Hi Jana, we're bidding for the regional health service's tender for above-elbow arms: muscle-controlled, with powered elbow, powered wrist rotation and a powered hook, for people who go back to kitchens and workshops. Expect 150 a year. Price and repair are scored, so aim for about €6,500 to build, and clinics must service it with ordinary hand tools.

It has to lift 1 kg in the hook. With the elbow locked at a right angle it must hold 22.7 kg (223 N) at the forearm's end, or 12 kg hung in the hook. The elbow needs at least 120 degrees of travel in 1.5 s with an empty hook. The wrist should twist with 1.5 N m, and the hook should tilt 25 degrees toward the body and stay there. The hook must take an 80 mm jar, grip with 80 N and survive sink splashes. Nothing may drop when the power goes. With a flat battery the wearer must still free the elbow and open the grip with the other hand, which also sets the forearm inward or outward. The hook comes off without tools. Power is 12 V, 30 W on average, and it works from 0 to 44 °C. Keep the whole arm under 2.4 kg, elbow to hook tip under 530 mm, and elbow and forearm under 95 mm wide so a jacket goes over. No wires outside.

The first size fits a limb 105 mm across at the brim and about 80 mm lower down. Clinics bring their own shoulder harness of 25 mm webbing and the eight-channel muscle-signal controller they stock, 26 x 44 x 9 mm. We build it in our own precision machining and gear shop. Nobody here can laminate by hand over a cast, and tooling money for the whole arm stops at €25,000.

The designer's answer:

Two load cases set this arm, and they differ by a factor of nearly nine. The hook's grip lies about 473 mm from the elbow axis, so 1 kg there is 1 x 9.81 x 0.473 = 4.6 N m. I allow 2.4 N m for the arm's own weight (0.30 kg at 130 mm, 0.14 kg at 240 mm, 0.46 kg at 370 mm). The motor must therefore lift 7 N m, and I rate it at 8.5. Locked, 223 N at 273 mm is 61 N m. A motor and gearbox sized for 61 N m would be far too heavy, so the holding load has to bypass them.

**Where the elbow motor can live**

The forearm hinges on a pin near its upper edge, 37 mm above its own axis. That lets the forearm fold up close to the upper arm. The back of the elbow is then an arc of 65.5 mm about the pin. Putting the motor in the forearm would leave the upper housing empty, but when the arm straightens this arc swings into the forearm and leaves only about 10 mm to the shell. A 32 mm motor doesn't pass there. So motor, gears and lock go in the upper housing, the battery forms its round back, and the electronics go in the forearm.

The motor gives 40 mN m and 8,000 rpm. A bought 44:1 planetary gearbox and three spur pairs (52/30, 34/15, 33/14) make 407:1, or 16.3 N m before losses. For 8.5 N m the train needs 52% efficiency, which I expect it to beat. On an 11.1 V pack the elbow runs at about 109 degrees/s unloaded.

**Holding 61 N m without power**

A brake on the motor is the simple answer. It would need only 0.15 N m, but the locked load would then pass through the 26 mm gearbox as 61 / 9.26 = 6.6 N m, against 0.9 N m when lifting. A pin straight into the forearm's hub would need holes about every 6 degrees. Even at a radius of 30 mm that is a pitch of 3.2 mm, less than the pin's own 3.5. I put the pin on the intermediate shaft. It turns 5.3 times as fast as the elbow, so 11 holes on a 9.5 mm radius give 22 positions. The pin sees 61 / 5.34 / 0.0095 = 1.2 kN, or 128 MPa of shear on 3.46 mm, about a third of what tempered 42CrMo4 takes. A spring drives it in and a solenoid draws it out, so after a power cut the elbow locks at the next hole. A knob on the far side, pulled 3.7 mm to a detent, draws the same pin through a fork.

The last gear pair sees 61 / 0.0165 = 3.7 kN. That asks for case-hardened 16MnCr5. The 6 mm axle runs in plain bronze bushes, which are cheap; at the limit each sees about 1.9 kN.

The forearm frame is milled from 7075-T6. Its weakest section is the fork round the toothed sector: two cheeks, together 11 mm wide and 9.2 mm deep, with 56 N m across them. That is about 355 MPa, beyond 6061 (yield 275) but within 7075 (about 480). The notch at the fork's corners comes on top, so they join the proof test. A strain gauge on its underside tells the motor which way the load pulls.

**Wrist and hook**

At the flexing wrist, 12 kg in the hook is 118 x 0.174 = 20.5 N m. A clamped ball joint of 30 mm would need nearly 7 kN of clamping at a friction of 0.2. A cross with two intersecting axles and a lock pin on a 9 mm radius needs 2.3 kN on a hardened 3 mm dowel, so the cross wins. That is 320 MPa of shear, where the dowel takes some 1,000. Cross and axle are 17-4PH in condition H1025, cut as bought; the axle sees 118 MPa of shear and takes about 580. Flexion locks at 0 and 30 degrees either way. Side bend, which the brief doesn't ask for, is fixed straight, since on springs 1 kg would already lay it on a 30 degree stop. Two solid blocks, milled in one with the hook plate, straddle two pegs of the cross 9.2 mm from its axle. There 20.5 N m puts 1.1 kN on each peg, or 158 MPa of shear on a hardened 3 mm dowel.

The rotator's 4.6 mN m motor drives through 600:1, which is 2.8 N m before losses. Its large gear sits on a tolerance ring that slips at 2.4 to 3.2 N m, so a knock brings at most 1.1 N m to the small gearbox. The hook plugs into the rotator, and two opposed latches hold it. Either is enough alone, and a pinch on both frees it.

In the hook a 14 mN m motor drives the finger through 1,125:1. The 9 N m at the pivot is 93 N at the finger's crown, 96.5 mm out. The gearbox holds the grip without power. To free it, a lever turned 70 degrees climbs three ramps and lifts a gear 2.1 mm off its dogs. A wall parts the greased finger gears from the motor, and two rubber wipers shut them off from outside, but for a 1.5 mm drain.

**A socket without a cast**

The usual socket is laminated over a cast of the limb, which we can't do. I use a stock-size TPE liner, moulded and then drilled for the wearer's electrodes, inside a frame of sintered PA12. The frame has two walls joined by eight webs. No mould core would come out from between them, but loose powder does. The controller lies on its floor, with one end in a pocket and the other under a clip with one screw, since a clinic couldn't change it if it were glued. Three slotted wings take the webbing in 27 x 4 mm slots.

The tooling limit decides the other shells. At 150 a year only the liner and the large forearm cover, in PA6-GF30, earn an injection mould. Housing, battery case, rear shell and hook covers are sintered, which also allows their rails and bosses. Most metal parts are turned or milled. The fingers are investment cast in A356, since their curved oval section would take long to mill. Motors, gearboxes, most bearings, cells, sensors and screws are bought.

The arm turns on the socket by hand, in a V-band joint with an acetal washer. A ball bearing would turn freely and need a brake. Here washer and band are both bearing and brake, and disc springs, set to 100 N on each band screw, take up their wear.

**Leads**

A slip ring carries the muscle-signal controller's power and commands through the turntable, and a coaxial plug carries power and signals through the rotator. At the elbow the leads run down the front of the housing, round the axle's hub and along the frame, each in its own lane. Four fine wires cross the flexing wrist near its centre in a PTFE sleeve. Service loops let the liner, the rotator and the hook be unplugged outside their housings.

**Putting it together**

The gear train is built up on two side plates, which are then joined. The housing slides over it, and the unlock rod goes in from the side. Then come forearm frame and axle, rear shell, electronics, cover, and the rotator with five screws. The hook is built separately and pushed in. Turntable plate, socket and battery come last. Everything a clinic opens is held by screws, snaps or latches.

**Check against the brief**

Two changes called for below aren't in the model yet: the rotator's pin lock, and plugs on two of the muscle-signal controller's leads. Parts soldered to the boards, the relay among them, are listed but not drawn.

- Lift 1 kg: met by calculation, 7 N m needed, 7.3 with another 0.1 kg at the wrist (0.1 x 9.81 x 0.3), and 8.5 rated; the 7.3 N m need only 45% efficiency.
- 22.7 kg locked: lock pin and frame hold by calculation, leaving aside the notch at the fork's corners. The gear teeth are the most highly stressed, at roughly 850 to 900 MPa in the root of the last pair and about a tenth more in the pair before it (1.9 kN on 7 mm at module 0.8). To be proof-tested.
- 12 kg in the hook: lock pin, axle and the side bend's pegs hold by calculation. The rest of the path is to be tested. If one finger carries it all, 118 x 0.0825 = 9.7 N m can bend its 6 mm stud at 460 MPa, so the studs must be hardened and tempered. Missed with the wrist flexed sideways: the load then twists the rotator, whose clutch slips from about 2.5 kg. Before release the rotator needs a pin lock outside its clutch, set with the other hand before a heavy load and good for 118 x (0.174 x sin 30° + 0.007) = 11 N m, as the grip lies 7 mm off the axis. How the pin reaches from the forearm to the turning wrist, and how the other hand works it, has to be worked out.
- Elbow travel: met, 135 degrees. It starts at 17 degrees of flexion, so the arm never hangs quite straight.
- 1.5 s: 1.24 s unloaded; to be tested with the arm's weight.
- Wrist twist 1.5 N m: to be tested; the 1.7 N m rating needs 62% efficiency.
- Tilt 25 degrees and stay: met, 30 degrees locked.
- 80 mm jar: met in width only, about 88 mm between the tips and 104 mm at the crown. The fingers stand some 48 degrees apart on it, so a wet jar may slip out. Their linings are therefore of soft rubber, 40 Shore A, with grooves 0.4 mm deep in both faces, so that one shape fits either finger. To hold the jar wet, these must keep a friction above tan 24° = 0.45, which is to be tested.
- Grip 80 N: to be tested; the 93 N at the crown need 57% efficiency.
- Splashes: to be tested. The hook's motor and board are sealed in, but water can reach its gears by the lever's slot and the drain, and the joints at the elbow and between the forearm's shells have no seals. These need adding, or the control board a coating.
- Power loss: met for wrist, hook and a locked elbow. In the middle of a lift the forearm can sink up to 6 degrees, 50 mm at the hook, before the pin finds a hole; to be tested. A relay on the control board therefore shorts the motor's windings whenever the power is off, so that the forearm sinks slowly, also when the knob frees it loaded. How slowly is to be tested; setting the elbow by hand gets slower too. We must ask the buyer whether such a sink counts as a drop.
- Flat battery: met by the knob and the hook's lever, but a loaded forearm must be propped first.
- Forearm set by hand: met, against some 10 N m at a friction of 0.2, or about 33 N at the end of the level forearm, 303 mm from the joint's axis. At the locked limit the load tilts the joint with 223 x 0.303 = 68 N m. The band's springs hold at most 785 N x 0.0345 = 27 N m, so it rocks until they lie flat. Whether band and screws then hold must be worked out and tested.
- Hook off without tools: met, but the coupling takes only our own hooks.
- 12 V, 30 W: three cells give 11.1 V. The elbow takes 32 W (2.9 A) for the seconds of a lift, so the average is to be tested. The pack holds 12 Wh, which is 24 minutes at 30 W, so a busy user needs a spare.
- 0 to 44 °C: to be tested.
- Service with hand tools: met for liner, control board, rotator and hook, though the hook's joints need fresh sealant once opened. Missed for the muscle-signal controller: its clip unscrews, but its leads to the slip ring and the calibration button have no plugs. The cells are glued into their pack, which is changed whole, and pressed or glued gears come back to us. Before release the controller's two leads need plugs, and where these fit beside the electrodes' plug has to be worked out. Whether gear repairs may come to us is a question for the buyer.
- Mass: met on a budget of 1,916 g. Adding up the pieces gives nearer 2.14 kg, still under 2.4. The rotator's lock, the relay and the two plugs must stay within 0.1 kg, which makes 2.24 kg.
- Length and width: met, 480 mm from elbow axis to tip and 84 mm over the band's screw heads. The rotator's lock may add at most 50 mm of length.
- Limb: it goes in, as the liner is 107 to 109 mm wide inside at the brim and 80 lower down. Whether it sits firmly is to be tried on a wearer.
- Webbing, controller, no outside wires: met.
- €6,500 and the tooling limit: not costed. Two injection moulds, sintered shells, plain bushes and bought gearmotors serve them. Both need costing before we bid, including tools for the cast fingers, window and rubber cap.

design.py (build123d, millimetres) builds the pieces and their assembly, and ends with product, the parts list, where each made piece names the folder of its shop programs. Its other words: bodies: what moves as one, the first standing still; joins: how the copies of a body hold; joints: a tree, each at 0 in the pose drawn; stops: copies that meet at the end of a range; couples: gears, screws, belts and cables; followers: pushed along until they touch; springs: their two ends; cables: drawn only; order: each copy with the way it comes from, and how far; show: about six seconds of the product at work; stands: false if it is held, hung or bolted down; mounted: what a wall, door or bench holds; window: a spring in windows of both bodies; carries: the load of its use; yearly: how many are made in a year; spec: the ratings, loads, sizes and flows of such a product; turn: leaves its place by turning; drives: what moves each axis; tools: tool points with their payload; unit: two parts of one bought reducer or screw; tolerances: datums, sizes and fits that matter, by piece. Part 1 of 5:

FILE: design.py
"""Myoelectric above-elbow prosthesis: socket, turntable, powered elbow, wrist rotator, flexing wrist and electric hook."""
import functools
import math
from bisect import bisect
from itertools import accumulate

from build123d import *


# ---- Axes and pose
ELBOW_HEIGHT = 73.4
FOREARM_RISE = 42                      # degrees above level
ELBOW_RANGE = (-115, 20)               # 135 degrees of travel
TURNTABLE_X = 30                       # the upper arm's axis lies behind the elbow axis
ELBOW_X = 37                           # and the elbow axis above the forearm's
FOREARM_LENGTH = 273
CROSS_Z, HOOK_Z, HOOK_X = 299, 319, -2
WRIST_TILT = 30
HOOK_OPEN, HOOK_TRAVEL = 22, 65

# ---- Threads: pitch, clearance hole, countersunk head
PITCH = {2: 0.4, 3: 0.5, 4: 0.7, 5: 0.8, 6: 1}
CLEARANCE = {2: 2.4, 3: 3.4, 4: 4.5}
SUNK_HEAD = {2: 4.48, 3: 6.72}         # ISO 10642
PRESS, RUN = 0.02, 0.04                # interference of a press fit, play of a running fit
LEAD_IN = 0.3
BACKLASH = 0.04                        # off each gear's teeth

# ---- Socket (elbow frame: x to the rear, z up). Rows: z, x from, x to, half width, fullness, widest line
SOCKET_ROWS = [(58, -10, 70, 40, 2, 30), (64, -12, 71, 41, 2, 30), (77, -16, 74, 45, 2, 29), (92, -20, 77, 48, 2, 28),
               (121, -24, 77, 50, 2, 26), (144, -29, 77, 53, 2, 24), (156, -31, 80, 55, 2, 24), (170, -32, 84, 58, 2, 26),
               (232, -33.3, 85.3, 59.3, 2, 26)]
SOCKET_WALL = 2.4
SOCKET_TRIM = [(-70, 212), (-40, 210), (-5, 204), (25, 192), (50, 180), (70, 178)]   # y, z of the brim
# The clinic's shoulder harness of 25 mm webbing carries the arm by three slotted wings: angle, height of the slot
HARNESS_WINGS, HARNESS_SLOT, WING_MARGIN = [(195, 213), (270, 214), (345, 213)], (27, 4), 8
WINDOW_AT, WINDOW_TURN, WINDOW_LEAN, WINDOW_ROLL = (12, -52, 134), -14, 7, 3
WINDOW_SIZE, WINDOW_EDGE = (26, 41), 1.5
WINDOW_PANEL, WINDOW_RIM, WINDOW_PIP = (19, 33), 0.4, 8

# ---- Upper housing (drive frame: x to the rear, y up, z outward along the elbow axis)
KNUCKLE_R, KNUCKLE_HALF, KNUCKLE_EDGE = 65.5, 33, 19
HOUSING_TOP, WALL = 41, 2.2
HOUSING_FRONT = 10.5                   # the lower front lies this far behind the straightened forearm's top
FRONT_LIP = (18.8, 15.3)               # y of the blunt lower edge inside the front wall, at its middle and at its ends
GAUGE_WAY = (12.5, 17.5)               # depth and half width of the channel there that clears the load gauge
BATTERY_SLANT, BATTERY_SEAM = -30, 31.5
CAP_AT, CAP_SIZE = (22, 29), (24, 12)

# ---- Forearm (x up, z toward the wrist)
FOREARM_ROWS = [(-58, -2, 44, 33, (7, 3), 15), (-52, -12, 44, 34, (7, 3), 15), (-43, -23, 44, 35.5, (7, 3), 15),
                (-29, -33, 44, 37, (7, 3), 14), (-11, -39, 44, 37.5, (8, 3), 14), (6, -42, 44, 37.5, (8, 3), 14),
                (32, -41, 39.5, 37.5, (6, 2.8), 13), (60, -39.5, 38, 36.5, (4.5, 2.5), 11), (88, -37.5, 36.5, 34.5, (3.2, 2.3), 6),
                (115, -35, 34, 32.5, (2.5, 2.1), 2), (147, -32, 31.5, 30.5, 2, 0), (184, -30, 30, 29.5, 2, 0),
                (226, -29, 29, 29, 2, 0), (270, -27.5, 27.5, 27.5, 2, 0)]
CHEEK_R, SHELL_EDGE, SEAM_GAP = 7.8, 1.2, 0.2
SHELL_SCREWS, COVER_SCREW, COVER_RECESS = [(39.1, y, 32) for y in (-14.7, 14.7)], (34.2, 0, 97), 12.6
SEAM = [(60, 80), (25.5, 80, 3), (5, 59, 60), (-25, 26, 12), (-60, 36)]   # x, z of the joint between shell and cover

# ---- Hook (gear frame: x across the fingers, y toward their crown, z along the finger's pivot)
CHASSIS_OUTLINE = [(-26, 0), (-26, 11, 20), (-28.5, 24, 30), (-26.5, 38, 14), (-20, 47, 9), (-20, 72, 4), (19, 72, 4), (26.5, 64, 6), (26.5, 0)]
CHASSIS_HALF, CHASSIS_EDGE = 14.5, 2
COVER_Y, COVER_LIP = 2, 3
MOTOR_COVER_ROWS = [(0, -7, 33, 20, 2.3, 13), (12, -10.5, 36.5, 22, 2.5, 13), (26, -12, 38, 22.5, 2.6, 13), (55, -12, 38, 22.5, 2.6, 13)]
GEAR_COVER_ROWS = [(0, -28, 2, 20, 2.6, -13), (22, -30.5, 4.5, 21, 3, -13), (46, -34, 8, 21, 3.6, -13), (58.5, -34, 8, 21, 3.6, -13)]
GRIP_Y, FINGER_SPREAD = -3, 8
ROOT_HEX, ROOT_HIGH, ROOT_GLUE, TIP_NOTCH = 12, 13, 0.1, (0.93, 3, 1.2)   # the notch: how far along the finger, radius, depth
# Finger: x, z from its foot, half width, thickness and fullness of its back
FINGER_ROWS = [(0, 0, 6, 10.5, 2), (0, 4, 5.7, 10.4, 2.4), (0.3, 9, 5.1, 10.3, 2.6), (3.5, 16, 4.7, 10, 2.6), (10, 24, 4.6, 9.8, 2.6), (15.5, 35, 4.6, 9.6, 2.6),
               (17, 48, 4.5, 9.3, 2.6), (13.8, 59.5, 4.3, 9, 2.6), (6.2, 68, 4.1, 8.5, 2.6), (-5, 72.5, 4, 7.7, 2.6), (-17.5, 72, 3.8, 6.6, 2.5),
               (-28.5, 66, 3.6, 5.4, 2.3), (-36.5, 57, 3.4, 4.5, 2)]
FINGER_FACE = [(4.5, -6), (4.5, 9, 30), (1.5, 22, 25), (6.5, 42, 25), (6.5, 90)]   # y, z of the lyre-shaped inner face
LINING = 1.5
LINING_GROOVES, GROOVE_WIDTH, GROOVE_DEPTH = (50, 53, 59, 62, 65, 68, 71, 74), 1, 0.4   # they run across the way a jar slips out


def polar(r, degrees, centre=(0, 0)):
    return centre[0] + r * math.cos(math.radians(degrees)), centre[1] + r * math.sin(math.radians(degrees))


def bearing_of(a, b):
    return math.degrees(math.atan2(b[1] - a[1], b[0] - a[0]))


def centres(a, b):
    return a[0] * (a[1] + b[1]) / 2


def beyond(shaft, distance, radius):
    """The next shaft: so far from this one, and at that radius from the elbow axis."""
    r = math.hypot(*shaft)
    return polar(radius, bearing_of((0, 0), shaft) + math.degrees(math.acos((r * r + radius ** 2 - distance ** 2) / (2 * r * radius))))


def meshed(gear, at, turn, mate, mate_at):
    """How far the mate is turned when its teeth lie in the gear's gaps."""
    line = bearing_of(at, mate_at)
    return (line + 180 + 180 / mate[1] - (turn - line) * gear[1] / mate[1]) % (360 / mate[1])


# ---- Inside the socket
LINER_X, LINER_WALL = 26, 1.8
LINER_PROFILE = [(0, 88), (36, 88, 26), (42, 148, 40), (55.3, 173, 20), (56.2, 218)]
SOCKET_FLOOR = (68.3, 70.3)
ELECTRODE_HEIGHTS, ELECTRODE_ANGLES = (118, 138), [235 + 40 * k for k in range(9)]   # eight pairs and two grounds
ELECTRODE_SEAT, ELECTRODE_SHANK, TAG_THICK = LINER_WALL + 0.08, 5, 0.5
RIB_ANGLES, RIB_THICK = [a + 20 for a in ELECTRODE_ANGLES[1:]], 1.2   # webs between the outer wall and the bed
BED_WALL, BED_OPENING, BED_TOP = 1.4, 52, 165   # the inner wall on which the liner lies
OUTER_WALL = 1.7                       # where the bed doubles it
ELECTRODE_THREAD = (2, 5)
CHANNEL_WIDTH, CHANNEL_DEPTH, CHANNEL_ENDS, LEAD_SLIT = 9.6, ELECTRODE_THREAD[1] - ELECTRODE_SEAT + 0.1, (-42, 10), 2.6
LINER_SCREW_Z, LINER_SCREW_ANGLES, LINER_SCREW_SEAT = 186, (10, 170, 270), (53.6, 55.6, 58.6)
CONTROLLER_SIZE, CONTROLLER_X = (26, 44, 9), 50
CONTROLLER_PLAY, POCKET_FROM, POCKET_WALL = 0.2, 52, 1.4   # it slides into a pocket, where a screwed clip keeps it
CONTROLLER_CLIP, CLIP_THICK = (32, 17.5), 1.6              # the screw is reached through the bed's opening
ELECTRODE_PLUG, ELECTRODE_PLUG_AT = (6, 11, 8), (-CONTROLLER_SIZE[0] / 2, -12.5, 4)
LOOM_AT, LOOM_R, LOOM_Z = (8, 2), 14.5, (80.5, 72.8)   # the leads' service loop lets the liner be lifted out before it is unplugged
PLUG_NOSE, PLUG_RIM = 4, 1
WINDOW_PLUG, WINDOW_DEPTH, WINDOW_RISE = (22, 37), 3, 3
BUTTON_BOARD, BUTTON_PADS_Y = (21, 36, 1), -13.5

# ---- Turntable: a V-band draws collar and plate together on a friction washer
BAND_R, BAND_Z, BAND_GAP = 41, (43.2, 56), 0.6
BAND_MID = sum(BAND_Z) / 2
NECK_R, FLANGE_R, PILOT_R, SPIGOT_R, SPIGOT_TOP = 32, 34.5, 30, 37.4, 68
VEE_HALF, VEE_SLOPE = 4.9, 0.4
BAND_SCREW_X, BAND_SCREW_SEAT, BAND_THREAD, BAND_COUNTERBORE, BAND_TURN = 37.9, 5, 5.5, 6.2, 20
DISC_STACK = 1.8                       # five disc springs, 2.25 high when free, keep 100 N on each screw
PLATE_FLOOR = HOUSING_TOP + 3.5
PLATE_SCREW_X = (17, 25.5, 34)
SLIP_RING_D, SLIP_RING_Z, SLIP_RING_HUB, DRIVER_D, DRIVER_SLOT = 12.4, (46, 62), 5, 9, 3.2
TURNTABLE_PLUG, TURNTABLE_PLUG_X = (5, 9, 8), 19   # the slip ring's lead has a service loop, and is unplugged here when the socket comes off

# ---- Elbow drive, 407:1 in all. Gears: module, teeth, shift
ELBOW_SECTOR, OUTPUT_PINION = (1, 33, -0.3), (1, 14, 0.3)
OUTPUT_WHEEL, LAY_PINION = (0.8, 34, -0.2), (0.8, 15, 0.2)
LOCK_WHEEL, ELBOW_PINION = (0.5, 52, 0), (0.5, 30, 0)
OUTPUT_AT = polar(centres(ELBOW_SECTOR, OUTPUT_PINION), -67)
LAY_AT = beyond(OUTPUT_AT, centres(OUTPUT_WHEEL, LAY_PINION), 21)
MOTOR_AT = beyond(LAY_AT, centres(LOCK_WHEEL, ELBOW_PINION), 31.2)
SECTOR_TURN = 180 - FOREARM_RISE
OUTPUT_TURN = meshed(ELBOW_SECTOR, (0, 0), SECTOR_TURN, OUTPUT_PINION, OUTPUT_AT)
LAY_TURN = meshed(OUTPUT_WHEEL, OUTPUT_AT, OUTPUT_TURN, LAY_PINION, LAY_AT)
MOTOR_TURN = meshed(LOCK_WHEEL, LAY_AT, LAY_TURN, ELBOW_PINION, MOTOR_AT)
SECTOR_HALF, CHEEK_HALF, WHEEL_Z, LOCK_WHEEL_Z = 6.2, 10.1, (10.6, 17.6), (24.3, 28.3)
SECTOR_TRIM = [(20, 4), (4, -4.5, 4), (-1, -4.5, 4), (-8, -1.5, 5.2), (-20, -3.9), (-20, -20), (20, -20)]
SECTOR_PINS = [polar(9, a) for a in (40, 100, 160)]
AXLE_D, AXLE_HALF, AXLE_SCREW_ANGLE, AXLE_SCREW_FACE = 6, 31, 70, 14
OUTPUT_HEX, LAY_HEX = 8.5, 6
LOCK_HOLES, LOCK_R, LOCK_STROKE = 11, 9.5, 3.5          # 22 positions over the elbow's travel
LOCK_AT, LOCK_PIN_D, LOCK_HOLE_D = polar(LOCK_R, BATTERY_SLANT, LAY_AT), 3.5, 3.6
LOCK_HOLE_SPOTS = [polar(LOCK_R, BATTERY_SLANT - LAY_TURN + 360 * k / LOCK_HOLES) for k in range(LOCK_HOLES)]
LOCK_SPRING = dict(wire=0.3, outer=5, active_coils=6, free_length=10.5, fitted_length=8)
LOCK_COLLAR = LOCK_SPRING["fitted_length"] + 1.5
# Hand release: a knob on the far side, clear of the forearm at every angle, is pulled out to a detent; its fork holds the lock pin back
UNLOCK_AT, UNLOCK_D, UNLOCK_ENDS, UNLOCK_GAP, FORK_THICK, FORK_TOP = (12.4, 27.4), 5, (-30.3, 29.6), 0.2, 6, 36
UNLOCK_STROKE, FORK_Z = LOCK_STROKE + UNLOCK_GAP, LOCK_COLLAR + UNLOCK_GAP
PLATE_IN, PLATE_OUT, PLATE_THREAD, FRONT_THREAD = 18, 24, 7.5, 5
SHOULDER = PLATE_IN - 0.15
STRAIGHT, FLEXED = [SECTOR_TURN - end for end in ELBOW_RANGE]   # where the forearm points at its stops
STOP_NOSE, BUMPER_AT = 17.5, 14                         # a nose on the plates ends the flexion
PLATE_OUTLINE = [(3, 41, 1), (39, 41, 2), (49, 28, 6), (51.5, 19.3, 6), (14.5, -44.9, 6), (1, -49.5, 5), (-7, -45.5, 4),
                 (4.5, -7.5, 3.2), (-7.5, -7.5, 7.2), (-7.5, 3.2, 5), (*polar(7.7, FLEXED), 3.2), (*polar(STOP_NOSE, FLEXED), 1),
                 (*polar(3.5, FLEXED - 90, polar(STOP_NOSE, FLEXED)), 1.5), (3, 8, 3.2)]
FRAME_UNDER, BUFFER_R, POST_D = 28.2, 4.5, 7
STOP_AT = polar(ELBOW_X - FRAME_UNDER + BUFFER_R, STRAIGHT + 90, polar(40, STRAIGHT))
POSTS, BUFFER_Z = [(41.5, 28.5), STOP_AT], 6
FRONT_SCREW_Y, FRONT_SCREW_X = 30, -1
BUSH_END, TRIM_Z = 30, (31.6, 33.6)
SENSOR_EAR, SENSOR_LEAD_AT = (9, 3), (7.5, 20.5)
CONTACT_AT, CONTACT_Z = (12, -36), -12
CONTACT_SCREW, CONTACT_PEG = [(CONTACT_AT[0] + x, CONTACT_AT[1]) for x in (-1.5, 2.5)]
LID_AT, LID_THICK = 35.5, 1.5
CELLS, CELL_D, CELL_LENGTH = [polar(50.3, BATTERY_SLANT + a) for a in (-20, 0, 20)], 17, 50
PACK_FUSE, PACK_FUSE_Y, PACK_LEAD_X = (7.2, 3, 3), -9, LID_AT + LID_THICK + 0.9
LATCH_Y, LATCH_TIP, LATCH_WIDTH, LATCH_BARB = 2, 24, 9, 1
GUIDE_PLAY, GUIDE_FLARE, TONGUE_Y = 0.2, 2, 21

# ---- Gearmotors: gearbox diameter and length, motor diameter and length, shaft diameter and length, screw radius, screws
ELBOW_MOTOR = (26, 26.5, 32, 16, 5, 8.5, 9.5, 3)
ROTATOR_MOTOR = (16, 22, 17, 17, 3, 10, 5.2, 2)
HOOK_MOTOR = (22, 30, 22, 14, 4, 12, 8.5, 3)
GEARBOX_FACE, PLATE_MID = 20, (PLATE_IN + PLATE_OUT) / 2
SHAFT_FLAT, SHAFT_PLAY = {3: 0.3, 4: 0.5, 6: 0.5}, 0.02   # pinions slide on by hand over a flat or key, with retaining compound

# ---- Inside the forearm
FRAME_HALF, HUB_HALF, FORK_END, FRAME_END = 13, PLATE_IN - 0.2, 26, 190
FORK_HALF, FORK_CORNER = SECTOR_HALF + 0.05, 3.2
NOSE_HALF, NOSE_UNDER, NOSE_ROOT = 7, 21.5, 82
LAND = [(32.2, 89), (28, 148), (26.3, FRAME_END), (25, 254)]   # x, z of the flat inside the cover
SHELL_SEAT, EAR_UNDER, EAR_HALF = 36.6, 33.3, 4
FRAME_SIDE = [(41.3, 0), (37.7, 23, 10), (SHELL_SEAT, 27), (SHELL_SEAT, 37), (34.6, 69, 10), (LAND[0][0], 75, 6), *LAND[:3], (NOSE_UNDER, FRAME_END, 1),
              (NOSE_UNDER, 77, 6), (FRAME_UNDER, 68.5, 6), (FRAME_UNDER, 12, 5.5), (24, 6, 9), (24, -13, 12), (37.5, -13, 2)]
CARRIER_SCREWS = [(25, -NOSE_HALF - 2, z) for z in (110, 124)]
CARRIER_R, CARRIER_Z = 26.8, (146, FRAME_END)
CONTROL_BOARD, BOARD_X, BOARD_Z = (120, 38, 1.6), -12, 120
BOARD_HOLES = [(x, y) for x in (-36, 20) for y in (-15.5, 15.5)]
BUTTON_AT, BUTTON_D = (1, -21, 155), 12.5
SWITCH_ANGLE, SWITCH_Z, SWITCH_R = -58, 167.5, 24
CHEEK_PIN, GAUGE_Z = (27, 37), 61
# Where each lead passes the elbow: below the frame's ear, and out from the middle. The battery's lie against the frame and move with it
LEAD_LANES = {"plus": (3.2, 14), "minus": (5.1, 14), "thermistor": (0.5, 13.6), "lock": (1.6, 13.7), "motor": (4.9, 16.1), "electrodes": (2.9, 15.7),
              "halls": (1.3, 15), "computer": (0.8, 16.4), "angle": (2, 16.9)}
CONTROL_SOCKETS = {"battery": (-52.5, -10.5), "computer": (-56.5, 14), "halls": (-24, 10.5), "angle": (-24, -1.5), "lock": (-24, -12),
                   "load": (-14.5, 13), "motor": (-15.5, 0.3), "electrodes": (-15, -12.5), "button": (35, 7), "switch": (47.5, 3), "wrist": (55.5, 0)}

# ---- Wrist rotator
ROTATOR_D, ROTATOR_BACK, ROTATOR_END, COVER_END = 47, 243.5, FOREARM_LENGTH - 70, FOREARM_ROWS[-1][0]
COVER_BORE = ROTATOR_D / 2 + 0.12
WRIST_SCREW_Z, WRIST_SCREW_R, WRIST_SCREW_ANGLES = 260, 27.7, [72 * k for k in range(5)]
END_PLATE_D, END_PLATE_TOP, END_PLATE_FLOOR = 40, ROTATOR_BACK + 4, ROTATOR_BACK + 2.3
END_SCREW_Z, END_SCREW_ANGLES, END_THREAD = ROTATOR_BACK + 2, (80, 180, 280), 3.6
ROTATOR_BEARING, BEARING_Z, SEAL_Z = (30, 42, 7), FOREARM_LENGTH - 7, 266.5   # 6806
BEARING_PLAY = 0.02                    # it is pressed onto the socket first; its outer ring slides into an H7 seat, with retaining compound
WEB_Z, SOCKET_HUB, WEB_BORE = (253, 257), 15, 17
ROTATOR_GEAR, ROTATOR_PINION = (0.5, 40, -0.3), (0.5, 14, 0.3)
ROTATOR_MOTOR_X = centres(ROTATOR_GEAR, ROTATOR_PINION)
ROTATOR_TURN = meshed(ROTATOR_GEAR, (0, 0), 0, ROTATOR_PINION, (ROTATOR_MOTOR_X, 0))
ROTATOR_GEAR_Z = (END_PLATE_TOP + 0.3, WEB_Z[0] - 0.7)
CLUTCH_HUB, CLUTCH_BORE, CLUTCH_WIDTH = 12, 13, 4   # the gear slips on a tolerance ring at 2.8 N m, which is 1 N m at the gearbox
ROTATOR_PINION_Z, ROTATOR_PINION_HUB = (*ROTATOR_GEAR_Z, WEB_Z[1] - 0.2), 5
HORSESHOE_Z, HORSESHOE_R, HORSESHOE_HOLES = ROTATOR_BACK - 3, 22.5, [(x, s * y) for x, y in ((12, 13.5), (-9, 8.5)) for s in (1, -1)]
ROTATOR_SOCKETS = {"wrist": (3.5, -16.5), "hand": (3.5, 16.5), "channel A": (-5.5, -15.2), "channel B": (-5.5, 15.2), "digital": (-18.3, 0)}
ROTATOR_PADS_X = -13.5
LOOP_R, LOOP_Z, LOOP_PITCH = 13, 183, 10   # the harness's service loop lets the rotator be plugged in outside the cover

# ---- Quick disconnect: the plug is pushed in until two opposed latches drop behind its cone; either holds it alone
PLUG_D, PLUG_Z, PLUG_CONE, CONE_D = 25, (260.5, 279.5), (273, 275.8, 276.3), 28
NOSE_Z, NOSE_R, SOCKET_BOTTOM = 276.4, 20.8, (WEB_Z[1] + 0.3, PLUG_Z[0] - 0.05)
DRIVE_PIN_R, DRIVE_HOLES, DRIVE_PIN_SEAT = 9.8, 8, 5
RING_SCREWS = [polar(18.7, a) for a in (-20, 20, 160, 200)]
SLIDE_THICK, SLIDE_R, SLIDE_BORE, SLIDE_STROKE, SLIDE_KEY = 3, 16, 28.7, 1.8, (6, 22.8)
SLIDE_SEAT, SLIDE_NOTCH, SLIDE_SPRING = -14.3, (1.7, 5.1), dict(wire=0.45, outer=3, active_coils=5, free_length=6.7, fitted_length=5.8)
COAX_D, COAX_Z, COAX_FLOAT, COAX_SEAL_Z = 14, (261.6, 279.4), 0.3, 270

# ---- Flexing wrist (about the centre of its cross)
BASE_Z, BASE_D, PLATE_Z, PLATE_D = (-17.5, -15), 43, (13, 15.5, HOOK_Z - CROSS_Z), 62
BASE_SCREWS = [polar(DRIVE_PIN_R, 45 + 90 * k) for k in range(4)]
BASE_LUG, PLATE_LUG, LUG_R, BASE_LUG_R = (13, 17.5), (16, 20.5), 8, 8.5
RIM_STEP = 16.1                        # the step round the hook plate's rim
CROSS_HALF, CROSS_Y, CROSS_Z_SPAN, ARM_D = 7, (0.1 - BASE_LUG[0], -3, 5), (-12, 4.5, 12), 9.8
CROSS_PIN_D, CROSS_PIN_SEAT = 4.5, 7.5
EYE_AT, EYE_D, EYE_MOUTH, EYE_BORE, EYE_SLOT = (4.5, -6), 3.05, -4, 2.6, 6.4
WRIST_LOCK_R, WRIST_LOCK_STROKE, WRIST_LOCK_HOLE = 9, 2.5, 3.15
BEVEL_RUN_OUT, BUTTON_GAP = 16, 0.25   # for the bevels on the plate's lugs and the buttons' shoulders
# The spring's crossed legs pinch a peg of the cross and one of the base, so it is wound tighter either way: 330 N mm at rest, 760 at the stop
SPRING_WIRE, SPRING_R, SPRING_PITCH, SPRING_TURNS, SPRING_LEG, SPRING_PRELOAD = 1.8, 6.5, 1.9, 3, 14.5, 23
PEG_D, PEG_R, PEG_LENGTH = 3, (9.2, 12.9), 12
PEG_BLOCK = (5.2, 11.2)                # foot of the hook plate's solid blocks, and floor of their grooves for the cross's pegs
SPRING_BEND = (PEG_D + SPRING_WIRE) / 2
HOOK_FEET, FOOT_THREAD = [(sx * 16.3, sy * 13.3) for sx in (1, -1) for sy in (1, -1)], 6.3

# ---- Inside the hook, 7.5:1 after the gearbox
FINGER_SECTOR, FINGER_PINION = (1, 30, -0.3), (1, 12, 0.3)
HOOK_WHEEL, HOOK_PINION = (0.5, 60, 0), (0.5, 20, 0)
PIVOT_AT, CHASSIS_TOP, CHASSIS_ROOM, SECTOR_ROOM = (8, 61), 72, 11.5, 6.5
BULKHEAD, CHASSIS_SEAM_Y = (29, 32.8), 12   # the wall between the motor room and the sector room
HOOK_SHAFT_AT = polar(centres(FINGER_SECTOR, FINGER_PINION), -101, PIVOT_AT)
HOOK_MOTOR_AT = polar(centres(HOOK_WHEEL, HOOK_PINION), -90, HOOK_SHAFT_AT)
HOOK_SHAFT_TURN = meshed(FINGER_SECTOR, PIVOT_AT, -HOOK_OPEN, FINGER_PINION, HOOK_SHAFT_AT)
HOOK_MOTOR_TURN = meshed(HOOK_WHEEL, HOOK_SHAFT_AT, HOOK_SHAFT_TURN, HOOK_PINION, HOOK_MOTOR_AT)
FINGER_FOOT = CHASSIS_TOP + ROOT_HIGH
STUD_ON_SECTOR = (GRIP_Y + FINGER_SPREAD - PIVOT_AT[0], CHASSIS_TOP - PIVOT_AT[1])
HOOK_HEX, HOOK_WHEEL_Z, WHEEL_WEB, CLIP_Z = 5, (-22.7, -16.1), 1.8, -30
DOG_PLATE_D, DOG_PLATE_Z, DOG_R, DOG_D, DOG_HIGH = 24.2, (-20.8, -18.4), 9.6, 3, 1.3
RELEASE_SPRING = dict(wire=0.8, outer=8.4, active_coils=3, free_length=12.3, fitted_length=round(HOOK_WHEEL_Z[0] - CLIP_Z, 1))
HOOK_PINION_Z, HOOK_PINION_HUB = (HOOK_WHEEL_Z[1], HOOK_WHEEL_Z[1] - 5, -25), 6
BRIDGE_Z, BRIDGE_FEET = (-25.3, -21.3), [(-9, -2.5), (9, -2.5)]
HOOK_JOURNAL = (DOG_PLATE_Z[1], 12.5)
FINGER_BASE_CORNER = (-16.7, 70.7)
STUD_D, STUD_LENGTH, STUD_PIN_D, STUD_PINS = 6, 28, 2.5, (2.4, 15.5)
STUD_SEATS = (8.6, 6.4)                # how deep the fixed and the moving finger's stud lie below the root
LEVER_ANGLE, LEVER_TURN, LEVER_R, LEVER_HALF, TAB_R, TAB_END = 123, 70, 13.5, 3, (23.2, 29), -24
RAMP_R, RAMP_D, RAMP_ANGLES, RAMP_FLOOR, RAMP_LEAD, NOSE_D = 11, 5, (90, 205, 335), -11.9, 11, 4.1
RAMP_ENDS, RAMP_DIMPLE = (LEVER_TURN + 3, -3), 0.4   # the noses drop into dimples at the released end
RELEASE_STROKE = RAMP_LEAD * LEVER_TURN / 360
SHUTTER_R, SHUTTER_END, SHUTTER_FROM = (15.8, 16.7), -19.6, 35   # the lever's skirt shuts its slot in the cover
SECTOR_HUB_R, WIPER_SQUEEZE, WIPER_WIDTH = 12.5, 0.2, 4           # two wipers on the sector's hub shut the grease-filled sector room
WIPER_ANGLES, WIPER_R = (160, 0), SECTOR_HUB_R + LINING - WIPER_SQUEEZE
WIPER_WALL = PIVOT_AT[0] + WIPER_R
DRAIN_AT, DRAIN_D = (CHASSIS_OUTLINE[-1][0], 36.5, 0), 1.5
LEVER_DETENT = polar(17, LEVER_ANGLE)
LID_SCREWS = [(-23, 27), (21.5, 11), (-13, 58)]
FINGER_SCREW_Y, FINGER_SCREW_Z, FINGER_SCREW_SEAT = 53, 8.5, -18.7
MOTOR_COVER_SCREWS, GEAR_COVER_SCREWS, COVER_BOSS = [(-11.5, 17), (12, 40)], [(-11.5, 14), (17.5, 12.5)], 5
HOOK_BOARD, HOOK_BOARD_HOLES, SPACER = (40, 21, 1.2), [(-15.5, 6.5), (15.5, -6.5)], 3
HOOK_PADS, HOOK_SOCKETS = (-6, -1), {"motor": (-9.3, 5.4), "halls": (-17, -3.5), "switch": (-12, -8)}
HOOK_SWITCH_AT, MOTOR_LEAD_AT = (-26, 6.5, 4), (-10.5, 24)

# ======================================================================= features
CUT, KEEP = Mode.SUBTRACT, Mode.INTERSECT
X, Y, Z = Vector(1, 0, 0), Vector(0, 1, 0), Vector(0, 0, 1)
SIDES = (1, -1)


def facing(at, way):
    """The place at a point, with its z along a direction."""
    return Plane(origin=at, z_dir=way).location


def outline(corners, plane=Plane.XY):
    """A sketch through corners (x, y) or (x, y, radius)."""
    area = sum(a[0] * b[1] - b[0] * a[1] for a, b in zip(corners, corners[1:] + corners[:1]))
    with BuildSketch() as sketch:
        Polygon(*[tuple(c[:2]) for c in corners[::1 if area > 0 else -1]], align=None)
        for x, y, radius in (c for c in corners if len(c) == 3):
            fillet(sketch.vertices().sort_by_distance((x, y, 0))[0], radius)
    return plane.location * sketch.sketch


def prism(corners, low, high, plane=Plane.XY, mode=Mode.ADD):
    extrude(outline(corners, plane.offset(low)), high - low, dir=plane.z_dir, mode=mode)


def block(xs, ys, zs, radius=0, plane=Plane.XY, mode=Mode.ADD):
    corners = [(xs[i], ys[j], radius)[:3 if radius else 2] for i, j in ((0, 0), (1, 0), (1, 1), (0, 1))]
    prism(corners, min(zs), max(zs), plane, mode)


def turned(profile, at=(0, 0, 0), mode=Mode.ADD):
    """Revolves (radius, z) corners about an upright axis."""
    revolve(Pos(at) * outline(profile, Plane.XZ), Axis(at, Z), mode=mode)


def rod(d, at, way, length, mode=Mode.ADD):
    add(Solid.make_cylinder(d / 2, length, Plane(origin=at, z_dir=way)), mode=mode)


def hole(d, at, way, depth, mouth=0):
    """A drilled hole; mouth is the diameter of its 90 degree countersink or lead-in."""
    rod(d, at, way, depth, CUT)
    if mouth:
        add(Solid.make_cone(mouth / 2, d / 2, (mouth - d) / 2, Plane(origin=at, z_dir=way)), mode=CUT)


def tapped(d, at, way, depth):
    """A blind thread, with its core hole three pitches deeper."""
    hole(d, at, way, depth)
    hole(d - PITCH[d], at, way, depth + 3 * PITCH[d])


def sunk(d, at, way, depth):
    hole(CLEARANCE[d], at, way, depth, SUNK_HEAD[d])


def hexagon(flats):
    return [polar(flats / math.sqrt(3), 60 * k) for k in range(6)]


def flatted(d, low, high):
    """A round bar with one flat, toward +x."""
    return Solid.make_cylinder(d / 2, high - low, Plane.XY.offset(low)).split(Plane.YZ.offset(d / 2 - SHAFT_FLAT[d]), Keep.BOTTOM)


def stepped(start, *steps, bore=0, edge=LEAD_IN):
    """The profile of a shaft or bush: steps of (diameter, up to z), with both ends chamfered."""
    corners, z = [], start
    for d, end in steps:
        corners += [(d / 2, z), (d / 2, end)]
        z = end
    (first, _), (last, _), r = corners[0], corners[-1], bore / 2
    inside = [(r + edge, z), (r, z - edge), (r, start + edge), (r + edge, start)] if bore else [(0, z), (0, start)]
    return [(first - edge, start), (first, start + edge), *corners[1:-1], (last, z - edge), (last - edge, z), *inside]


def tip_d(gear):
    module, count, shift = gear
    return module * (count + 2 + 2 * shift)


def cut_teeth(gear, low, high):
    """Cuts the gaps of 20 degree involute teeth, with a tooth on +x."""
    module, count, shift = gear
    angle, pitch_r = math.radians(20), module * count / 2
    base, root, tip = pitch_r * math.cos(angle), pitch_r + module * (shift - 1.25), tip_d(gear) / 2 + 0.05 * module
    thick = module * (math.pi / 2 + 2 * shift * math.tan(angle)) - BACKLASH

    def flank(r, side):
        roll = math.acos(min(base / r, 1))
        half_tooth = thick / (2 * pitch_r) + math.tan(angle) - angle - math.tan(roll) + roll
        return polar(r, 180 / count + side * (180 / count - math.degrees(half_tooth)))

    start = max(base, root)
    gap = [Edge.make_three_point_arc(*[flank(start + (tip - start) * f, side) for f in (0, 0.45, 1)]) for side in SIDES]
    gap += [Edge.make_line(flank(root, side), flank(start, side)) for side in SIDES if start > root]
    gap += [Edge.make_line(flank(root, 1), flank(root, -1)), Edge.make_line(flank(tip, 1), Vector(flank(tip, -1)).rotate(Axis.Z, 360 / count))]
    teeth = Wire([edge.rotate(Axis.Z, 360 * k / count) for k in range(count) for edge in gap])
    extrude(Pos(0, 0, low) * Face(Wire.make_circle(tip + 1), [teeth]), high - low, dir=Z, mode=CUT, clean=False)


# ======================================================================= sculpted bodies
def slice_of(z, x0, x1, half, above, below, mid):
    """A superelliptic outline across z; fullness 2 is an ellipse, 6 nearly square."""
    edges = []
    for high, power in ((x1 - mid, above), (x0 - mid, below)):
        turns = [k * math.pi / 400 for k in range(1, 400)]
        fine = [Vector(mid + high * math.sin(t) ** (2 / power), half * math.copysign(abs(math.cos(t)) ** (2 / power), math.cos(t)), z) for t in turns]
        fine = [Vector(mid, half, z), *fine, Vector(mid, -half, z)]
        run = [0, *accumulate((b - a).length for a, b in zip(fine, fine[1:]))]
        spots = [(bisect(run, s := run[-1] * k / 12) - 1, s) for k in range(1, 12)]
        points = [fine[0], *(fine[i] + (fine[i + 1] - fine[i]) * ((s - run[i]) / (run[i + 1] - run[i])) for i, s in spots), fine[-1]]
        ways = [X * math.copysign(run[-1] / 12, side * high) for side in SIDES]
        edges.append(Edge.make_spline(points, ways, parameters=list(range(13)), scale=False))
    return Wire(edges)


def evened(rows, steps, count):
    """Rows at even steps, on curves that pass through the given ones without overshooting."""
    rates = [[(v - u) / h for u, v in zip(a, b)] for a, b, h in zip(rows, rows[1:], steps)]
    slopes = [rates[0], *([2 * p * q / (p + q) if p * q > 0 else 0 for p, q in zip(a, b)] for a, b in zip(rates, rates[1:])), rates[-1]]
    out = []
    for i in range(count):
        s, k = i * sum(steps) / (count - 1), 0
        while k < len(steps) - 1 and s > steps[k]:
            s, k = s - steps[k], k + 1
        t, h = s / steps[k], steps[k]
        out.append([(1 + 2 * t) * (1 - t) ** 2 * a + t * (1 - t) ** 2 * h * p + t * t * (3 - 2 * t) * b + t * t * (t - 1) * h * q
                    for a, b, p, q in zip(rows[k], rows[k + 1], slopes[k], slopes[k + 1])])
    return out


def sculpted(rows, wall=0, dome=0, edge=0, count=24):
    """A smooth solid along z through rows; with wall, the room inside it. A dome or a rounded edge closes the far end."""
    rows = [[*r[:4], *(r[4] if isinstance(r[4], tuple) else (r[4], r[4])), r[5]] for r in rows]
    near = [(rows[max(k - 1, 0)], rows[min(k + 1, len(rows) - 1)]) for k in range(len(rows))]
    rows = [[r[0], *(r[i] + way * wall * math.hypot(1, (b[i] - a[i]) / (b[0] - a[0])) for i, way in ((1, 1), (2, -1), (3, -1))), *r[4:]]
            for r, (a, b) in zip(rows, near)]
    rows[0][0] -= bool(wall)
    if dome or edge:
        z, x0, x1, half, above, below, mid = rows.pop()
        depth = (dome or edge) - wall
        for f in (1, 0.99, 0.97, 0.93, 0.87, 0.8, 0.7, 0.6, 0.5, 0.4, 0.3, 0.2):
            shrink, inset = (f, 0) if dome else (1, depth * (1 - f))
            rows.append([z - wall - depth * (1 - math.sqrt(1 - f * f)), mid + (x0 - mid) * shrink + inset,
                         mid + (x1 - mid) * shrink - inset, half * shrink - inset, above, below, mid])
    else:
        rows[-1][0] += bool(wall)
    steps = [math.hypot(b[0] - a[0], max(abs(v - u) for u, v in zip(a[1:4], b[1:4]))) for a, b in zip(rows, rows[1:])]
    return Solid.make_loft([slice_of(*r) for r in evened(rows, steps, count)])


@functools.cache
def socket_skin(wall=0):
    return sculpted(SOCKET_ROWS, wall, count=20)


@functools.cache
def forearm_skin(wall=0):
    return sculpted(FOREARM_ROWS, wall, count=30)


@functools.cache
def knuckle_skin(wall=0):
    """The barrel about the elbow axis, with a raised band round its middle."""
    r, half, edge = KNUCKLE_R - wall, KNUCKLE_HALF - wall, KNUCKLE_EDGE - wall
    band = [] if wall else [(r, -13.5), (r + 0.8, -12.7), (r + 0.8, 12.7), (r, 13.5)]
    with BuildPart() as skin:
        turned([(0, -half), (r, -half, edge), *band, (r, half, edge), (0, half)])
    return skin.part


@functools.cache
def housing_skin(wall=0):
    """Knuckle and neck: the front swells from flat at the hinge to the turntable's circle."""
    sections = []
    for y, nose, corner, back in ((-1, -1, 1, 28), (14, -2, 1, 33), (28, -5.5, 5.5, 40), (HOUSING_TOP + 1, -9, 11.5, 48)):
        with BuildSketch(Plane.XZ.offset(-y)) as section:
            with BuildLine():
                ThreePointArc((corner + wall, -36), (nose + wall, 0), (corner + wall, 36))
                Polyline((corner + wall, 36), (back - wall, 36), (back - wall, -36), (corner + wall, -36))
            make_face()
        sections.append(section.sketch.face())
    with BuildPart() as neck:
        loft(sections)
        block((-20, 60), (-5, 60), (wall - KNUCKLE_HALF, KNUCKLE_HALF - wall), mode=KEEP)
    with BuildPart() as skin:
        add(knuckle_skin(wall))
        block((-80, 20), (0, 80), (-40, 40), mode=CUT)
        add(neck.part)
        block((-80, 80), (HOUSING_TOP + wall / 4, 80), (-40, 40), mode=CUT)
    return skin.part


@functools.cache
def motor_cover_skin(wall=0):
    with BuildPart() as skin:
        add(Pos(0, COVER_Y, 0) * sculpted(MOTOR_COVER_ROWS, wall, dome=27, count=21))
        block((CHASSIS_HALF - bool(wall), 50), (wall - 18.5, 22.5 - wall), (-5, 70), mode=KEEP)
    return skin.part


@functools.cache
def gear_cover_skin(wall=0):
    with BuildPart() as skin:
        add(Pos(0, COVER_Y, 0) * sculpted(GEAR_COVER_ROWS, wall, edge=9, count=29))
        block((-50, bool(wall) - CHASSIS_HALF), (-30, 30), (-5, 70), mode=KEEP)
    return skin.part


def finger_rows(count):
    """Point, direction, half width, thickness and fullness at even steps along a finger."""
    path = Edge.make_spline([Vector(x, 0, z) for x, z, *_ in FINGER_ROWS], [Z, Vector(-0.55, 0, -0.83)])
    steps = [math.dist(a[:2], b[:2]) for a, b in zip(FINGER_ROWS, FINGER_ROWS[1:])]
    return [(path @ (k / (count - 1)), path % (k / (count - 1)), *row[2:]) for k, row in enumerate(evened(FINGER_ROWS, steps, count))]


@functools.cache
def finger_skin():
    """The oval bar of which the finger is the outer half."""
    sections, rows = [], finger_rows(36)
    tip, way, half, thick, full = rows[-1]
    rows[-1:] = [(tip + way * ahead, way, half * f, thick * f, full) for ahead, f in ((-1.2, 0.93), (0.2, 0.72), (1, 0.42))]
    for at, way, half, thick, full in rows:
        ys = [a[0] + (b[0] - a[0]) * (z - a[1]) / (b[1] - a[1]) for z in (at.Z + k for k in range(-5, 6))
              for a, b in zip(FINGER_FACE, FINGER_FACE[1:]) if a[1] <= z < b[1]]
        centre = at + Y * (sum(ys) / len(ys) + 0.6)
        plane, rim = Plane(centre, x_dir=Y, z_dir=way), [polar(1, angle) for angle in range(0, 360, 20)]
        points = [plane.from_local_coords(Vector((thick + 0.6) * u, half * v) / (abs(u) ** full + abs(v) ** full) ** (1 / full)) for u, v in rim]
        sections.append(Wire([Edge.make_spline(points, periodic=True, parameters=list(range(len(points) + 1)))]))
    return Solid.make_loft(sections)


def finger_side():
    """All that lies on the finger's side of its inner face."""
    with BuildPart() as side:
        prism([(-25, -30), (FINGER_FACE[0][0], -30), *FINGER_FACE[1:], (-25, FINGER_FACE[-1][1])], -60, 40, Plane.YZ)
    return side.part


# ======================================================================= socket
WINDOW_PLACE = Pos(WINDOW_AT) * Rot(0, 0, WINDOW_TURN) * Rot(90 + WINDOW_LEAN, 0, 0) * Rot(0, 0, WINDOW_ROLL)


def on_liner(angle, z):
    """The place on the liner's cone, z pointing outward."""
    (r0, z0, _), (r1, z1, _) = LINER_PROFILE[1:3]
    slope = (r1 - r0) / (z1 - z0)
    return Pos(LINER_X, 0, z) * Rot(0, 0, angle) * Pos(r0 + slope * (z - z0), 0, 0) * Rot(0, 90 + math.degrees(math.atan(slope)), 0)


ELECTRODES = [on_liner(a, z) for a in ELECTRODE_ANGLES for z in ELECTRODE_HEIGHTS]
LINER_SCREWS = [Pos(LINER_X, 0, LINER_SCREW_Z) * Rot(0, 0, a) * Rot(0, 90, 0) for a in LINER_SCREW_ANGLES]


def centred(size, grow=0):
    return [(-s / 2 - grow, s / 2 + grow) for s in size[:2]]


def above_brim():
    with BuildSketch(Plane.YZ.offset(-50)) as brim:
        with BuildLine():
            Spline(*SOCKET_TRIM)
            Polyline(SOCKET_TRIM[-1], (70, 240), (-70, 240), SOCKET_TRIM[0])
        make_face()
    return Solid.extrude(brim.sketch.face(), X * 150)


def radial_plane(angle):
    return Plane(Pos(LINER_X, 0, 0) * Rot(0, 0, angle) * Plane.XZ.location)


def liner_bed():
    """It follows the liner. Each pair of electrodes slides down a channel, on whose floor their studs bear."""
    (_, floor), (r0, _, heel), (r1, z1, waist), (r2, z2, _) = LINER_PROFILE[:4]
    shoulder = r1 + BED_WALL + (r2 - r1) * (BED_TOP - z1 + 0.4) / (z2 - z1)
    channels, half = [Plane(on_liner(a, ELECTRODE_HEIGHTS[0])) for a in ELECTRODE_ANGLES], CHANNEL_WIDTH / 2
    with BuildPart() as bed:
        turned([(0, floor - BED_WALL), (r0 + BED_WALL - 0.1, floor - BED_WALL, heel + BED_WALL), (r1 + BED_WALL, z1 - 0.4, waist - BED_WALL),
                (shoulder, BED_TOP), (70, BED_TOP), (70, z2), (0, z2)], (LINER_X, 0, 0))
        for angle in RIB_ANGLES:
            prism([(28, 94), (40, 84), (69, 77), (69, BED_TOP + 1), (28, BED_TOP + 1)], -RIB_THICK / 2, RIB_THICK / 2, radial_plane(angle))
        for plane in channels:
            block((CHANNEL_ENDS[0], CHANNEL_ENDS[1] - 3), (-half - BED_WALL, half + BED_WALL), (-2, CHANNEL_DEPTH + BED_WALL), plane=plane)
        for plane, angle in zip(channels, ELECTRODE_ANGLES):
            block(CHANNEL_ENDS, (-half, half), (-3, CHANNEL_DEPTH), plane=plane, mode=CUT)
            block((20, r1), (floor - 3, ELECTRODE_HEIGHTS[0] - CHANNEL_ENDS[1] + 1), (-LEAD_SLIT / 2, LEAD_SLIT / 2), plane=radial_plane(angle), mode=CUT)
        turned([*LINER_PROFILE[:3], (r2, z2), (0, z2)], (LINER_X, 0, 0), CUT)
        hole(BED_OPENING, (LINER_X, 0, floor - 3), Z, 15)
    return bed.part


def make_socket_frame():
    window, (_, height), bed, shoulder = Plane(WINDOW_PLACE), HARNESS_SLOT, liner_bed(), Plane.XY.offset(BED_TOP + 2)
    with BuildPart() as trim:
        add(above_brim())
        for angle, z in HARNESS_WINGS:
            wing = Plane(Pos(LINER_X, 0, z) * Rot(0, 0, angle) * Plane.YZ.location)
            block(centred(HARNESS_SLOT, WING_MARGIN)[0], (-35, height / 2 + WING_MARGIN), (40, 70), 9, wing, CUT)
            block(*centred(HARNESS_SLOT), (39, 71), height / 2 - 0.1, wing)
    with BuildPart() as frame:
        add(socket_skin())
        add(socket_skin(OUTER_WALL).split(Plane.XY.offset(SOCKET_FLOOR[1])).split(shoulder, Keep.BOTTOM) - bed, mode=CUT)
        add(socket_skin(SOCKET_WALL).split(shoulder) - bed, mode=CUT)
        hole(2 * SPIGOT_R + 0.3, (TURNTABLE_X, 0, SOCKET_FLOOR[0]), -Z, 15)
        rod(SLIP_RING_D + 4, (TURNTABLE_X, 0, SOCKET_FLOOR[0]), -Z, 17)
        hole(SLIP_RING_D + 0.2, (TURNTABLE_X, 0, SLIP_RING_Z[1]), -Z, 12)
        hole(6, (TURNTABLE_X, 0, SOCKET_FLOOR[1]), -Z, 10)
        floor, wall = SOCKET_FLOOR[1], POCKET_WALL   # the controller's pocket, and the boss for its clip
        end, half, roof = CONTROLLER_X + CONTROLLER_SIZE[0] / 2 + CONTROLLER_PLAY, CONTROLLER_SIZE[1] / 2 + CONTROLLER_PLAY, floor + CONTROLLER_SIZE[2] + CONTROLLER_PLAY
        block((POCKET_FROM, end + wall), (-half - wall, half + wall), (floor - 1, roof + wall))
        block((POCKET_FROM - 1, end), (-half, half), (floor, roof), mode=CUT)
        rod(5.5, (*CONTROLLER_CLIP, SOCKET_FLOOR[0]), -Z, 5)
        hole(1.7, (*CONTROLLER_CLIP, floor), -Z, 5.6)
        block(*centred(WINDOW_SIZE, 1.5), (-6.5, 0), 6.5, window)
        block(*centred(WINDOW_PLUG, -0.15), (-WINDOW_DEPTH - BUTTON_BOARD[2], 4), 3, window, CUT)
        block(*centred(WINDOW_PLUG, 0.6), (-WINDOW_DEPTH - 0.2, 1 - WINDOW_DEPTH), 4.1, window, CUT)
        block(*centred(WINDOW_SIZE, 0.3), (0, 4), 5.3, window, CUT)
        block(*centred(BUTTON_BOARD, -1.5), (-9, 0), 2, window, CUT)
        for place in map(Plane, LINER_SCREWS):
            rod(10, place.offset(LINER_SCREW_SEAT[1]).origin, place.z_dir, LINER_SCREW_SEAT[2] - LINER_SCREW_SEAT[1])
            hole(4.8, place.offset(62).origin, -place.z_dir, 10)
        add(trim.part, mode=CUT)
    return frame.part


def liner_moulding():
    inside = [(max(r - LINER_WALL, 0), z + LINER_WALL * (k < 2), *rest) for k, (r, z, *rest) in enumerate(LINER_PROFILE)]
    with BuildPart() as cup:
        turned(LINER_PROFILE + inside[::-1], (LINER_X, 0, 0))
        add(above_brim(), mode=CUT)
    return cup.part


# Place and diameter
LINER_HOLES = [(Plane(p).offset(1), ELECTRODE_SHANK) for p in ELECTRODES] + [(Plane(p).offset(LINER_SCREW_SEAT[0] + 3), 4.8) for p in LINER_SCREWS]

def make_liner():
    with BuildPart() as liner:
        add(liner_moulding())
        for place, d in LINER_HOLES:
            hole(d, place.origin, -place.z_dir, 5)
    return liner.part


def make_electrode():
    (start, end), shank = ELECTRODE_THREAD, ELECTRODE_SHANK / 2
    with BuildPart() as dome:
        turned([(0, -2.6), (4.5, -2.6, 2.2), (4.5, -0.2), (shank, 0), (shank, start - 0.9), (1.15, start - 0.9), (1.15, start),
                (1.5, start), (1.5, end - 0.3), (1.2, end), (0, end)])
    return dome.part


def make_window():
    """A clear, soft key: a finger presses its roof onto the calibration button."""
    with BuildPart() as window:
        block(*centred(WINDOW_SIZE), (0, WINDOW_RISE + WINDOW_RIM), 5)
        fillet(window.edges().group_by(Axis.Z)[-1], WINDOW_EDGE)
        block(*centred(WINDOW_PANEL), (WINDOW_RISE, WINDOW_RISE + WINDOW_RIM), 2, mode=CUT)
        turned([(0, 0), (WINDOW_PIP / 2, 0), (WINDOW_PIP / 2 - WINDOW_RIM, WINDOW_RIM), (0, WINDOW_RIM)], Z * WINDOW_RISE)
        block(*centred(WINDOW_PLUG), (-WINDOW_DEPTH, 0), 3.5)
        block(*centred(WINDOW_PLUG, 0.4), (-WINDOW_DEPTH, 1 - WINDOW_DEPTH), 3.9)   # the bead that snaps into the socket
        with BuildSketch(Plane.XY.offset(-WINDOW_DEPTH)):
            RectangleRounded(*[s - 3 for s in WINDOW_PLUG], 2.6)
        extrude(amount=WINDOW_DEPTH + WINDOW_RISE - 0.8, taper=2, mode=CUT)
    return window.part


def make_controller_clip():
    """Its foot is screwed to the socket's floor; its lip lies over the controller's edge."""
    face, high, t = CONTROLLER_X - CONTROLLER_SIZE[0] / 2 - CONTROLLER_PLAY - CONTROLLER_CLIP[0], CONTROLLER_SIZE[2] + CONTROLLER_PLAY, CLIP_THICK
    with BuildPart() as clip:
        prism([(-3.5, 0), (face, 0), (face, high), (face + 3, high), (face + 3, high + t), (face - 2, high + t), (face - 2, t), (-3.5, t)], -3.5, 3.5, Plane.XZ)
        hole(2.4, (0, 0, t), -Z, 2)
    return clip.part


def make_button_board():
    with BuildPart() as board:
        block(*centred(BUTTON_BOARD), (0, BUTTON_BOARD[2]), 3)
    return board.part


# ======================================================================= turntable
def vee(r, side):
    """A corner on the upper or lower cone that the band bears on."""
    return r, BAND_MID + side * (VEE_HALF - VEE_SLOPE * (r - NECK_R))


def make_collar():
    face, rim, top = BAND_MID + 0.5, BAND_Z[1] + 0.2, SOCKET_ROWS[0][0]
    grooves = [c for z in (60.5, 64) for c in ((SPIGOT_R, z), (SPIGOT_R - 0.8, z), (SPIGOT_R - 0.8, z + 2), (SPIGOT_R, z + 2))]
    with BuildPart() as collar:
        turned([(28.5, face - 3.5), (PILOT_R - 0.5, face - 3.5), (PILOT_R - 0.05, face - 3), (PILOT_R - 0.05, face), (FLANGE_R, face),
                vee(FLANGE_R, 1), vee(NECK_R, 1), (NECK_R, rim), (BAND_R - 0.3, rim), (BAND_R - 0.3, top - 0.5), (BAND_R - 0.8, top),
                (SPIGOT_R, top), *grooves, (SPIGOT_R, SPIGOT_TOP - 0.5), (SPIGOT_R - 0.5, SPIGOT_TOP), (35, SPIGOT_TOP),
                (35, top + 0.5, 1), (28.5, top + 0.5)])
    return collar.part


def make_friction_washer():
    with BuildPart() as washer:
        rod(2 * FLANGE_R - 0.2, (0, 0, 0), Z, 1)
        hole(2 * PILOT_R + 0.4, (0, 0, 0), Z, 1)
    return washer.part


PLATE_SCREWS = [(x - TURNTABLE_X, side * (PLATE_IN + PLATE_OUT) / 2, PLATE_FLOOR) for side in SIDES for x in PLATE_SCREW_X]


def turntable_plate_blank():
    face, rim = BAND_MID - 0.5, BAND_Z[0] - 0.2
    with BuildPart() as blank:
        turned([(0, HOUSING_TOP), (BAND_R - 1.3, HOUSING_TOP), (BAND_R - 0.5, HOUSING_TOP + 0.8), (BAND_R - 0.5, rim), (NECK_R, rim),
                vee(NECK_R, -1), vee(FLANGE_R, -1), (FLANGE_R, face), (0, face)])
    return blank.part


def make_turntable_plate():
    with BuildPart() as plate:
        add(turntable_plate_blank())
        hole(2 * PILOT_R, (0, 0, PLATE_FLOOR), Z, 10)
        hole(DRIVER_D, (0, 0, PLATE_FLOOR), -Z, 5, DRIVER_D + 1.6)
        block((-12, 0), (-DRIVER_SLOT / 2, DRIVER_SLOT / 2), (HOUSING_TOP, PLATE_FLOOR), mode=CUT)   # the slip ring's lead drops through it
        block((-24, -10), (-14, 14), (HOUSING_TOP, PLATE_FLOOR), 6.9, mode=CUT)
        with BuildSketch(Plane.XY.offset(HOUSING_TOP)) as hollow:
            Circle(BAND_R - 4.5)
            split(bisect_by=Plane.YZ.offset(22))
            fillet([v for v in hollow.vertices() if abs(v.Y) > 1], 3.2)
        extrude(amount=0.8, mode=CUT)
        for at in PLATE_SCREWS:
            sunk(3, at, -Z, 5)
    return plate.part


def band_blank():
    low, high = BAND_Z
    with BuildPart() as ring:
        turned([(NECK_R + 0.4, low), (BAND_R - 0.4, low), (BAND_R, low + 0.4), (BAND_R, high - 0.4), (BAND_R - 0.4, high), (NECK_R + 0.4, high),
                vee(NECK_R + 0.4, 1), vee(FLANGE_R + 0.3, 1), vee(FLANGE_R + 0.3, -1), vee(NECK_R + 0.4, -1)])
    return ring.part


def make_band_half():
    with BuildPart() as band:
        add(band_blank())
        block((-50, 50), (-BAND_GAP, 50), (40, 60), mode=CUT)
        hole(CLEARANCE[3], (-BAND_SCREW_X, 0, BAND_MID), -Y, BAND_SCREW_SEAT)
        hole(BAND_COUNTERBORE, (-BAND_SCREW_X, -BAND_SCREW_SEAT, BAND_MID), -Y, 20)
        tapped(3, (BAND_SCREW_X, -BAND_GAP, BAND_MID), -Y, BAND_THREAD)
    return band.part


# ======================================================================= upper housing and battery
SEAM_PLANE = Plane.XY.rotated((0, 0, BATTERY_SLANT))


def oval(size, at, low, high, mode=Mode.ADD):
    with BuildSketch(Plane.XY.offset(low)) as sketch:
        with Locations(at):
            Ellipse(size[0] / 2, size[1] / 2)
    extrude(sketch.sketch, high - low, dir=Z, mode=mode)


def latch_barb(side, play=0, mode=Mode.ADD):
    """A detent on the near side; on the far side a square catch, which a finger presses in"""
    inner = KNUCKLE_HALF - WALL - 0.2
    crest, (back, foot) = inner + LATCH_BARB + play, (2.6, 3.2) if side > 0 else (7, 7)
    corners = [(LATCH_TIP - play, inner), (LATCH_TIP + 2 - play, crest), (LATCH_TIP + back + play, crest), (LATCH_TIP + foot + play, inner)]
    prism([(x, side * z) for x, z in corners], -LATCH_Y - LATCH_WIDTH / 2 - 2 * play, -LATCH_Y + LATCH_WIDTH / 2 + 2 * play, Plane.XZ, mode)
